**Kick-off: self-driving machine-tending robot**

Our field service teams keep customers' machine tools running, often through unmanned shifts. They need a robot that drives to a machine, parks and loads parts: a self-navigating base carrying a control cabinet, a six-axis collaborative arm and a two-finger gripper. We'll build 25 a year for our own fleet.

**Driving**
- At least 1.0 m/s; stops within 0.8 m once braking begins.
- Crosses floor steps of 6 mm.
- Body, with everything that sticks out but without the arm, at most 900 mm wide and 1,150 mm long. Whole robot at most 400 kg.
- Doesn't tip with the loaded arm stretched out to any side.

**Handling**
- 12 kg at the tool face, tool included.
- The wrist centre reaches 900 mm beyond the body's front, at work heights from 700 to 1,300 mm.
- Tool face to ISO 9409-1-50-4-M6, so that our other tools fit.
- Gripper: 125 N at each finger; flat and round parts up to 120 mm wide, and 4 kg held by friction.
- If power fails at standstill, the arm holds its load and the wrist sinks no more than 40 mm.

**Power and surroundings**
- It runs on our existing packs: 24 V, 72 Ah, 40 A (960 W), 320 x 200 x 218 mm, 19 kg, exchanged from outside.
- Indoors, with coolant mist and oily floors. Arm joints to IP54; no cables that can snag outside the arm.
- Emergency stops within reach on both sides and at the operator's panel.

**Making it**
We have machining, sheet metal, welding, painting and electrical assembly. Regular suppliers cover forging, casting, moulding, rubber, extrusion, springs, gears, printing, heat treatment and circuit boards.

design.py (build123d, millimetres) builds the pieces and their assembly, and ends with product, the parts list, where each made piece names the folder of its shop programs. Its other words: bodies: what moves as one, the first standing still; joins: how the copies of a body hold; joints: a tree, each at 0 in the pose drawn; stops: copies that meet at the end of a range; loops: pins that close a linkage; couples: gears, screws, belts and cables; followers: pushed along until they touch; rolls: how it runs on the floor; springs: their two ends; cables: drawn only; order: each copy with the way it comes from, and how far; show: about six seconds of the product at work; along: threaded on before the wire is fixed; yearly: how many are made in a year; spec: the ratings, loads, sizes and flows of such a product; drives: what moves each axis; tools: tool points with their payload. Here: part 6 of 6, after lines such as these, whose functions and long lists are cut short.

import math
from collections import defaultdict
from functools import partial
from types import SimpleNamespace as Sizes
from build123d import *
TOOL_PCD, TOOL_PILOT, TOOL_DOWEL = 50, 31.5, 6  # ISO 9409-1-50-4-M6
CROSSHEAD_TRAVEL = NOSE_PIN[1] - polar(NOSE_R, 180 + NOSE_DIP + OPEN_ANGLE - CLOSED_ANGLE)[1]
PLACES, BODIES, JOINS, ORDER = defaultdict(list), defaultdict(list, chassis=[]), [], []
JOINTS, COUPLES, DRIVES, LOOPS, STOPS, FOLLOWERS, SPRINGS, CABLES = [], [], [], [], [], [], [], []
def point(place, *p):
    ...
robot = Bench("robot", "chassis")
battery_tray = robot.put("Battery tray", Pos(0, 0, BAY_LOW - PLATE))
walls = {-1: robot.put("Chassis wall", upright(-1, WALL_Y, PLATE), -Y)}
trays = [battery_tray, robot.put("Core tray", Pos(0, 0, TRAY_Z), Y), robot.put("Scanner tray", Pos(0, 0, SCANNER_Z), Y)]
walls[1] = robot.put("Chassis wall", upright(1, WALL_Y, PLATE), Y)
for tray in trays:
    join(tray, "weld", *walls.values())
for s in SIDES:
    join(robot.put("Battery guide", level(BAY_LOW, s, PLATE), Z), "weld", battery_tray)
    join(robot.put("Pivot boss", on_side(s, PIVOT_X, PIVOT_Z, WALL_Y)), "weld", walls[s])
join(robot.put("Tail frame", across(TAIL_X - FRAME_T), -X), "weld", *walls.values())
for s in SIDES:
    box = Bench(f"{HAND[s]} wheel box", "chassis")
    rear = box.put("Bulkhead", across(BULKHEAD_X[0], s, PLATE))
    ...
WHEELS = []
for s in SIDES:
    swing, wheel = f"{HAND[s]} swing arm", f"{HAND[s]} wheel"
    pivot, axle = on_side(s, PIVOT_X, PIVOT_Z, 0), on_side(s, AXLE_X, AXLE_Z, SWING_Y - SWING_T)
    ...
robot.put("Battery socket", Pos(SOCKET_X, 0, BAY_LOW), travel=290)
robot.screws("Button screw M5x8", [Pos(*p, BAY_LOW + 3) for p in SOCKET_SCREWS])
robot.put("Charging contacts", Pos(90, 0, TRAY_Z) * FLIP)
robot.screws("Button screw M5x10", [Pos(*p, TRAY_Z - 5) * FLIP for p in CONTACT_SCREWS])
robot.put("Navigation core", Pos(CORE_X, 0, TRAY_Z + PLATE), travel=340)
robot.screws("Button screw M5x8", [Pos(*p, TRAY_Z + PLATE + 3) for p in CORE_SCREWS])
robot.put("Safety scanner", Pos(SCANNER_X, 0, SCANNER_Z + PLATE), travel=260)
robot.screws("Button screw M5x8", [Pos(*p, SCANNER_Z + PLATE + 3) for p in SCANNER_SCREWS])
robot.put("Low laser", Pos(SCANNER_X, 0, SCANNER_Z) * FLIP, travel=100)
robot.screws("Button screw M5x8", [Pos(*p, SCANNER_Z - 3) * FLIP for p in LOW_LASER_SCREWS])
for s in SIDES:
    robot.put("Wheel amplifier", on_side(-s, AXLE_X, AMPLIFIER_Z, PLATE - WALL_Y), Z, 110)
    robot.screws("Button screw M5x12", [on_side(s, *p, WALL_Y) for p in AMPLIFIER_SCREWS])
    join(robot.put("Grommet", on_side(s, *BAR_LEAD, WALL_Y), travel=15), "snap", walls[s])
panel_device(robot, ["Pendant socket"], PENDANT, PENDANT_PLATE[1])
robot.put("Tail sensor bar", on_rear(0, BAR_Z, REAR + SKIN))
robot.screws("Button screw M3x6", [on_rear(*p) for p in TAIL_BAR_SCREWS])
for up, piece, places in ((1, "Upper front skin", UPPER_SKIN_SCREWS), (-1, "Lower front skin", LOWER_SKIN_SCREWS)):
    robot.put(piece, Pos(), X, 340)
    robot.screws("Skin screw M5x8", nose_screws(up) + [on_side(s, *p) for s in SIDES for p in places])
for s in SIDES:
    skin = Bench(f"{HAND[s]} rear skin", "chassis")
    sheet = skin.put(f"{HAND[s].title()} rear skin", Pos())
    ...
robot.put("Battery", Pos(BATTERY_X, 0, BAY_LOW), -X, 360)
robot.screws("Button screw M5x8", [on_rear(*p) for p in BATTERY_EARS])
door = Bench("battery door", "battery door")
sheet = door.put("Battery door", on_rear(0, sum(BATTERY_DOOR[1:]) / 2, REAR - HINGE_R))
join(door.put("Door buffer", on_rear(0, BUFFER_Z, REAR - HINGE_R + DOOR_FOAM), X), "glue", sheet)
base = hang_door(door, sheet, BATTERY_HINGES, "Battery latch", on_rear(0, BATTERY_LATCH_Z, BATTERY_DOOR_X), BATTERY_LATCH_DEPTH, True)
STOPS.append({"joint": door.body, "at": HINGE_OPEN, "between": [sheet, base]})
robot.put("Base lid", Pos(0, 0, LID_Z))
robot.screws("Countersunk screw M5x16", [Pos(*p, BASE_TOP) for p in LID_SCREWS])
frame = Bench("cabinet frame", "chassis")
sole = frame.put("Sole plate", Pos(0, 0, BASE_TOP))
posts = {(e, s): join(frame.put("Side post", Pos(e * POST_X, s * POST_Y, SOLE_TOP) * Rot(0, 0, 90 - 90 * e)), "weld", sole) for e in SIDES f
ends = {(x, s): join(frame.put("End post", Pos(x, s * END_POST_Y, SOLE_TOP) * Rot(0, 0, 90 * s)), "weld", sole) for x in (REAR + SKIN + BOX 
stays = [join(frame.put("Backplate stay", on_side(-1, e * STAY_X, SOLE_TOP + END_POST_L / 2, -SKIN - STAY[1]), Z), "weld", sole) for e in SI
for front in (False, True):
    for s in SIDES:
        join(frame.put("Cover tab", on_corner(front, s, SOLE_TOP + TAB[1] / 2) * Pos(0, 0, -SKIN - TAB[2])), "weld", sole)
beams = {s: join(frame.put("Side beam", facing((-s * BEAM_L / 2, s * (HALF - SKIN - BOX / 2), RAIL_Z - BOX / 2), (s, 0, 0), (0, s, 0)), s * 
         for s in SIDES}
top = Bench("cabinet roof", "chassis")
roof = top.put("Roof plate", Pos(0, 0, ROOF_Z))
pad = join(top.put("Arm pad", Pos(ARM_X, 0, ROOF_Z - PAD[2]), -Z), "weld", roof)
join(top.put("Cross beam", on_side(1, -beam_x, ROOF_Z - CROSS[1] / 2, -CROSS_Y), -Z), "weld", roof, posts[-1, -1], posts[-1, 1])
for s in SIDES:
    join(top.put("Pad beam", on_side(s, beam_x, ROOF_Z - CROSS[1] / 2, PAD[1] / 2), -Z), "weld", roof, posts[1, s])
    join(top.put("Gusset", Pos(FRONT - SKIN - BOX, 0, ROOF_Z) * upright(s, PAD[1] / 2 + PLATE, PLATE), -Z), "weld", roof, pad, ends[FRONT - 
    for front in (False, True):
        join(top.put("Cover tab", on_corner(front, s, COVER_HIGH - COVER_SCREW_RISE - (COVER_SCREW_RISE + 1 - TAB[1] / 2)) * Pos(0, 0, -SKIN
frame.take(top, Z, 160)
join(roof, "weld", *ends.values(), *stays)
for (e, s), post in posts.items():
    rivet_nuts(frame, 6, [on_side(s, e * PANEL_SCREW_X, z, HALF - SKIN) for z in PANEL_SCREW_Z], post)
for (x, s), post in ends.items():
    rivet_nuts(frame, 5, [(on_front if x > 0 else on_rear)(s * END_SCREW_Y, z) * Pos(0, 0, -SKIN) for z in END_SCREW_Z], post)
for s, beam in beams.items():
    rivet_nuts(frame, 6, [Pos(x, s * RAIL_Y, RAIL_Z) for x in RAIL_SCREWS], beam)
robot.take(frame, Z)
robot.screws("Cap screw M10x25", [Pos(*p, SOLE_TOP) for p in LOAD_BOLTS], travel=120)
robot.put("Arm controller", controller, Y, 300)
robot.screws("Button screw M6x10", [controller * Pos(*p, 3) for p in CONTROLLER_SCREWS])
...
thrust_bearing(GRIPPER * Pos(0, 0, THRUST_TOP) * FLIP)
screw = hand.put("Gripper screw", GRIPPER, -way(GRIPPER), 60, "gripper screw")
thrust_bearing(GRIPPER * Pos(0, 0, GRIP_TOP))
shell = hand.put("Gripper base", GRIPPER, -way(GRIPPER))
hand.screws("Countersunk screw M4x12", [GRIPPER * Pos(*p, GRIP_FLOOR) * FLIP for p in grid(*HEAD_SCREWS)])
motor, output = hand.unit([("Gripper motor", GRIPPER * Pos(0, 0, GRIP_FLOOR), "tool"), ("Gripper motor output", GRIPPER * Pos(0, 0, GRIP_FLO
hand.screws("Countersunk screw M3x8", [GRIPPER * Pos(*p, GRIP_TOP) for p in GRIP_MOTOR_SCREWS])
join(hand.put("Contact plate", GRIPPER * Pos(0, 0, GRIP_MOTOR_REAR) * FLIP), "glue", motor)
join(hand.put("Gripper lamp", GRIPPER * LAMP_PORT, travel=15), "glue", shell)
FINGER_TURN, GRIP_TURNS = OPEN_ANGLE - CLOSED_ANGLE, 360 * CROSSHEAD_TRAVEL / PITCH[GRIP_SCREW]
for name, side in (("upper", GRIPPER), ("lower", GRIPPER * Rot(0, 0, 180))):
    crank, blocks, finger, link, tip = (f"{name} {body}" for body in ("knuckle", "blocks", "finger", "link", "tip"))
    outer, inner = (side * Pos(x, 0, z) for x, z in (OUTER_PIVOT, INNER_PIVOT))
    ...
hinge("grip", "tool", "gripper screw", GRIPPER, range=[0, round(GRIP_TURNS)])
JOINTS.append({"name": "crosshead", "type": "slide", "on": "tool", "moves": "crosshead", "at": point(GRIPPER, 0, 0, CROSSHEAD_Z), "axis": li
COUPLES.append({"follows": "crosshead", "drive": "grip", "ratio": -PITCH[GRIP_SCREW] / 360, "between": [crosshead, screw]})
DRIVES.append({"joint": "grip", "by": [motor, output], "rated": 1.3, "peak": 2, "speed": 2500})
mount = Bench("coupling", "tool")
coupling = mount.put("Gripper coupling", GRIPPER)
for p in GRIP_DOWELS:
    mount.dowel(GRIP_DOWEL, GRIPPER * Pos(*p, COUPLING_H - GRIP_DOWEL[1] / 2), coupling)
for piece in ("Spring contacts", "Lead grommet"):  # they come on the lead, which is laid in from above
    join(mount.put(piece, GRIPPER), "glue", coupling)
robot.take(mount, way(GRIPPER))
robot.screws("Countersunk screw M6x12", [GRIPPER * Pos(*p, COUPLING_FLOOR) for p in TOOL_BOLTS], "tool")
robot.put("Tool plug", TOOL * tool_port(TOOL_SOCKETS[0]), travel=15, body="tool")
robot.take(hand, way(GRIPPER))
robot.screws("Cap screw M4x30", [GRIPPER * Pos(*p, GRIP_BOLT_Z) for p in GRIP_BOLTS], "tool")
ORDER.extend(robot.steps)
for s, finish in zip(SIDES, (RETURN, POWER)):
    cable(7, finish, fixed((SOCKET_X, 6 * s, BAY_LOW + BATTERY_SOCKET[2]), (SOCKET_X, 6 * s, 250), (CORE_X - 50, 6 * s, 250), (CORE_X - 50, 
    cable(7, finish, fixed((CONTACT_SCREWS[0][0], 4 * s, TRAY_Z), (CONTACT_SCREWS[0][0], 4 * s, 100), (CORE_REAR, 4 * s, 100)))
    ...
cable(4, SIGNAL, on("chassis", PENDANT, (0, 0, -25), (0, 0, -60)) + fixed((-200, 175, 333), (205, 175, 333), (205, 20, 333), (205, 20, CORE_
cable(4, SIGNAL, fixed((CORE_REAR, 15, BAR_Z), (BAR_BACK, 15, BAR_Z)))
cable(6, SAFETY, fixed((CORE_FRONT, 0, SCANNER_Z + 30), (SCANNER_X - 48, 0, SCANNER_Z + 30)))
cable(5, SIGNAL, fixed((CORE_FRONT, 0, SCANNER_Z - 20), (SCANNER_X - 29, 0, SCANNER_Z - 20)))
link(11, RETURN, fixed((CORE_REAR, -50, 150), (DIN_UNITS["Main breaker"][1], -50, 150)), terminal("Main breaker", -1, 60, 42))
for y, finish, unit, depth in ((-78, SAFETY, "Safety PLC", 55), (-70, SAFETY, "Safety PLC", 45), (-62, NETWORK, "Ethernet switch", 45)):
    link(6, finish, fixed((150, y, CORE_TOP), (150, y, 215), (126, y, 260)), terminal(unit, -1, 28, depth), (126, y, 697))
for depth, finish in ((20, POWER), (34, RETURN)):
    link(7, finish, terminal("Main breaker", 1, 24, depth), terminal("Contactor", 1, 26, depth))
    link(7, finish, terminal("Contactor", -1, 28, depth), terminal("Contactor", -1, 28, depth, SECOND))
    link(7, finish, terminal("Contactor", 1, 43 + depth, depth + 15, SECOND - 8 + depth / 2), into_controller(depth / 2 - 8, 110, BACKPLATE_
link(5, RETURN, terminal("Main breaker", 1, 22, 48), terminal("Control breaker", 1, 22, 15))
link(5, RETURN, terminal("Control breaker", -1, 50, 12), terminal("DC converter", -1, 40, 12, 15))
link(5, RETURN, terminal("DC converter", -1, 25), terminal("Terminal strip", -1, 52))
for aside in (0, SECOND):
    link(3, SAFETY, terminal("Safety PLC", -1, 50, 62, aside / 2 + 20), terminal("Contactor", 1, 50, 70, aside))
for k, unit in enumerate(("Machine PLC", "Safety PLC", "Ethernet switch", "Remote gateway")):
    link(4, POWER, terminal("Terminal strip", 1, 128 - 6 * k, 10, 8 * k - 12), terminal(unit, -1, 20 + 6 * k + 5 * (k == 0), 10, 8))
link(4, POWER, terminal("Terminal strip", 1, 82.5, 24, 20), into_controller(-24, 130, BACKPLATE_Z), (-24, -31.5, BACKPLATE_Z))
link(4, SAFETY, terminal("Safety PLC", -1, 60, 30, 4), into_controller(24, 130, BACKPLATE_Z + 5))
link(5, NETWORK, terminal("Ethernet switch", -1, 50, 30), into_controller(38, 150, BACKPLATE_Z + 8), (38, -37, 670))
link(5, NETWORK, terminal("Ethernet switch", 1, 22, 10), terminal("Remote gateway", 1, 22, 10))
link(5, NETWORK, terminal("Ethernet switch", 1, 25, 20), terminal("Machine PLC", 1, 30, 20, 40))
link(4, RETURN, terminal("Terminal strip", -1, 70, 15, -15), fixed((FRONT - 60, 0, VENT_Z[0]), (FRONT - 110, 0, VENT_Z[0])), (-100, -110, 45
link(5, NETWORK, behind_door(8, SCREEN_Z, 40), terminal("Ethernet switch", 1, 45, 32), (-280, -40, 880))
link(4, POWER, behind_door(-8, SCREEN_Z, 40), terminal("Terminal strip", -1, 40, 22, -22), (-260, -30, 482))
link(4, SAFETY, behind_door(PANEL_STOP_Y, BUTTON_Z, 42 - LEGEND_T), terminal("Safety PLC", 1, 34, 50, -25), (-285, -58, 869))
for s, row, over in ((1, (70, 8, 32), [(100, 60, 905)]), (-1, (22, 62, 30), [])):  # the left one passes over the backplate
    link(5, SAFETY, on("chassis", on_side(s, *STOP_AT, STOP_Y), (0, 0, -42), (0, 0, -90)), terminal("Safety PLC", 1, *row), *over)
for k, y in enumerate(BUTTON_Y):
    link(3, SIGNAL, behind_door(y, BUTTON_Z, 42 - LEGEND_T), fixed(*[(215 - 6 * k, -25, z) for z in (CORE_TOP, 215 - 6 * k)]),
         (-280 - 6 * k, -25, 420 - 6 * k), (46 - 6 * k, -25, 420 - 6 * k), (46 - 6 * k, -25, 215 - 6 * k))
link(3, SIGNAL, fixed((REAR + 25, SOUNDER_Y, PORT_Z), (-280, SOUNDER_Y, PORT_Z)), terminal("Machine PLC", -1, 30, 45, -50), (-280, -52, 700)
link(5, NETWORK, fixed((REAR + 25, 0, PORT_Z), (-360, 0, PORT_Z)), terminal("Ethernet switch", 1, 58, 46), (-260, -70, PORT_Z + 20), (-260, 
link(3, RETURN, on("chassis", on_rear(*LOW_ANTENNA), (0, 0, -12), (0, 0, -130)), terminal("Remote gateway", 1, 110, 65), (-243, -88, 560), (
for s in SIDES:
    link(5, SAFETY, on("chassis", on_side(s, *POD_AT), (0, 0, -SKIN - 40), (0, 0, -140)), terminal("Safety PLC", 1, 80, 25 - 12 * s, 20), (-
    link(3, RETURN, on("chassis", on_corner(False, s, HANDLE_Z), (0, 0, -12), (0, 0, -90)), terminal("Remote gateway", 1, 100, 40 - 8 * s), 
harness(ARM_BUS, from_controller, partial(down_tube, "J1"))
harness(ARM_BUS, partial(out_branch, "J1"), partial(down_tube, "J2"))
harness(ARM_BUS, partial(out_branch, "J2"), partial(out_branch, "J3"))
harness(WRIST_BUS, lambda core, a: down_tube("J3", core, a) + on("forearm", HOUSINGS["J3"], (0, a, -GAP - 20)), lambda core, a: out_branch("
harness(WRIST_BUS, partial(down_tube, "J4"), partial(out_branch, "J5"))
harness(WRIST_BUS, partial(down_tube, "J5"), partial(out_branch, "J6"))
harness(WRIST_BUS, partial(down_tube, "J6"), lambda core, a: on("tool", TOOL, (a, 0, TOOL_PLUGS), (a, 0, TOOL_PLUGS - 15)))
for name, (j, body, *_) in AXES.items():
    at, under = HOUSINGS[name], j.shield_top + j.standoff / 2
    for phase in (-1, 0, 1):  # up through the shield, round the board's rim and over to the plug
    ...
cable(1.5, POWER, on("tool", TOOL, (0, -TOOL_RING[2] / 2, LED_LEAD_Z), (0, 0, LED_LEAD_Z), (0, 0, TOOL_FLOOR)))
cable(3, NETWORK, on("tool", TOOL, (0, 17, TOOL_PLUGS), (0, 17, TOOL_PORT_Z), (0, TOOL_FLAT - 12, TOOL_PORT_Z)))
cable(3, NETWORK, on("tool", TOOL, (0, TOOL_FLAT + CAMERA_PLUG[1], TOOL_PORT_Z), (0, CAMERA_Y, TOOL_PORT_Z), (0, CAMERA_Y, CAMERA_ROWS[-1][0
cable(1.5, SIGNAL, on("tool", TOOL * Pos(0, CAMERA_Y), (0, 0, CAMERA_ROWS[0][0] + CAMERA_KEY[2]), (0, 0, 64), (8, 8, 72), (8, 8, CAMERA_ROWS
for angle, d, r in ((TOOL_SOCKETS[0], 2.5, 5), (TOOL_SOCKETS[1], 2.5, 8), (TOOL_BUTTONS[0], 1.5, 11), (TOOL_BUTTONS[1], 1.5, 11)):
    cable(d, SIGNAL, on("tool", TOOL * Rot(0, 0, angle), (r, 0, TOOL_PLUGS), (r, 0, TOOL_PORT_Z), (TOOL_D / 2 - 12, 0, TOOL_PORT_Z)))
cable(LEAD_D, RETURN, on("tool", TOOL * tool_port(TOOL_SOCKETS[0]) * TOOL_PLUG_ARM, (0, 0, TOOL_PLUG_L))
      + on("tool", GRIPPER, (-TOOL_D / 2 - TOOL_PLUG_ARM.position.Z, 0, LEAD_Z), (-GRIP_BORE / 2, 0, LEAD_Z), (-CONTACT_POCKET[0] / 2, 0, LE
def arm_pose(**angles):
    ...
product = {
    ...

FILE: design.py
    "bodies": dict(BODIES), "joins": JOINS, "joints": JOINTS, "stops": STOPS, "loops": LOOPS, "couples": COUPLES, "followers": FOLLOWERS, "springs": SPRINGS, "drives": DRIVES,
    "rolls": {"along": [1, 0, 0], "wheels": WHEELS},
    "tools": [{"on": "Tool flange-1", "at": point(GRIPPER, 0, 0, 0), "payload_kg": 11}],  # the flange's 12 kg, less the gripper's one; the pads alone hold 5 kg by friction, with a factor of two
    # Rails. Battery: 24 V (22 when nearly empty), 72 Ah, 40 A, fused inside, charged from the contacts. All rails start at the navigation core's power switch.
    #   Always on: core, scanners, lights, the wheel amplifiers' logic and the control rail, 171 W, or 7.8 A at 22 V. The safety PLC lets either the wheels or the arm run, never both.
    #   Brake rail: 24 V, 1 A from a fused output of the core to each wheel amplifier, on a cable of its own. It passes no safety relay, and feeds that amplifier's logic and brake.
    #   Drive rail: from the core's safety relays to the two wheel amplifiers, each limited to 15 A from the battery; with the brakes and the arm's standby, 39.5 A in all.
    #   Arm rail: from the core through the main breaker and two safety contactors in series to the arm controller, 30.8 A; 38.6 A in all.
    #   Arm bus: 48 V, limited to 13 A by the arm controller, which slows a move that would take more. It runs from drive board to drive board on 2.5 mm2 wires,
    #     and from J3's 7 A fuse on through the wrist on 0.75 mm2; the data cable runs beside it, with the CAN pair, the camera's pair and the standby rail.
    #   Standby rail: 46 V, 2 A, which the arm controller makes from the control rail; two cores of the data cable, back by the bus's return. On each drive board and on the tool board
    #     two diodes feed logic, encoders, brake and tool from the bus or, when that is off, from this rail: 15 W at rest. It can't reach the motors.
    #   Control rail: 24 V, 10 A through the control breaker and the DC converter to the fused terminal strip. Tool rail: 24 V, 1.5 A from the tool board.
    # Wheel motors, their brakes and encoders: one wheel amplifier each, by a hybrid cable. Ramps and brakes both give 24 N m a wheel; the peak is for sills. The core caps speed at 1.0 m/s.
    # Joint motors: the joint's drive board, by three wires to a plug; rated 17, 13 and 4 A, and 26, 19 and 7.4 A for two seconds. As power goes at standstill, the board shorts its motor.
    # Brake solenoids: that board, by their own plug. The 12 V coils pull in on 48 V, 0.96 A for 0.1 s, one after another, while the motor lifts the star off the pin; they hold on 8 V, chopped.
    #   For a long wait the arm controller moves the wrist clear of the machine, and sets the brakes before a motor overheats.
    # Motor and joint encoders: magnetic rings, read by the sensors under and on top of that board.
    # Camera, status ring, teach buttons and gripper: the tool board, by a lead each. The camera's and the gripper's go through M8 sockets, and the gripper's on through the coupling's spring contacts.
    #   A third socket is a capped spare for other tools. The key on the camera's back, which starts a vision job, plugs into the camera.
    # Safety scanner, low laser, rear sensor bars, status lights and pendant socket: the core, by a cable each.
    # Stop circuit: all three stop buttons lie in series in one two-channel loop at the safety PLC, which a safety cable joins to the core.
    #   A second safety cable carries the scanner's fields from the core to the safety PLC, and its release back to the core's relays. The side lasers go to the safety PLC.
    #   A field makes a protective stop, in category 2: the drives brake on their ramps and stay powered, their standstill is monitored, and work goes on when the field is clear.
    #   A button, or a move during a protective stop, makes an emergency stop, in category 1: the drives brake on their ramps, the arm's contactors open after 0.6 s
    #     and the wheels' relays after 1 s (from 1.0 m/s their ramp takes 0.7 s), and each drive lets its brake fall in as its power goes. Logic, encoders, camera and tool stay on.
    #   During such a stop one teach button, while it is held, frees the joints' brakes from the standby rail, with the motors shorted so that the arm moves slowly; the other opens the gripper.
    # Door buttons: the core, by a lead each. Green switches on, red switches everything off, and yellow, while it is held, frees the wheels' brakes from the brake rail, with the relays still open.
    # Sounder: the machine PLC. Fan, touchscreen, PLCs, switch and gateway: the terminal strip.
    # Touchscreen, service port, PLC, gateway, core and arm controller: the Ethernet switch. Antennas: the gateway.
    # A cable of several cores is one line, and its ties, ducts and the plugs at bought units are left out
    "cables": CABLES,
    # Screws in the arm, the gripper, the drive units and the casters are set with thread locker.
    # Bonded bearing rings, hubs and wave generators have a low-strength retaining compound, and come off warm.
    # The arm's cables are threaded with their plugs on as its modules are joined, before bushes and caps go on; the steps close each module first
    "order": ORDER,
    "show": [{"move": {"roll": 500}, "seconds": 1},
             {"move": arm_pose(J1=90, J2=-25, J3=-85, J4=20, J5=0, J6=90), "seconds": 1.3},
             {"move": arm_pose(J2=-50, J3=-75, J4=35), "seconds": 0.6},
             {"move": {"grip": round(0.55 * GRIP_TURNS)}, "seconds": 0.9},
             {"move": arm_pose(J1=0, J2=5, J3=-110, J4=15, J5=15, J6=0), "seconds": 1.3},
             {"move": arm_pose(J2=-10, J3=-132, J4=52, J5=0), "seconds": 0.6},
             {"move": {"grip": 0}, "seconds": 0.9}],
    "spec": {"grams": 322000, "volts": 24, "watts": 960, "mates": [["Tool flange-1", f"PCD {TOOL_PCD}"]],
             "work": [{"drive": "grip", "by": "motor", "out": "crosshead", "travel": round(CROSSHEAD_TRAVEL, 1), "newtons": 1520, "rated": 1300}]},  # 125 N at each pad
}
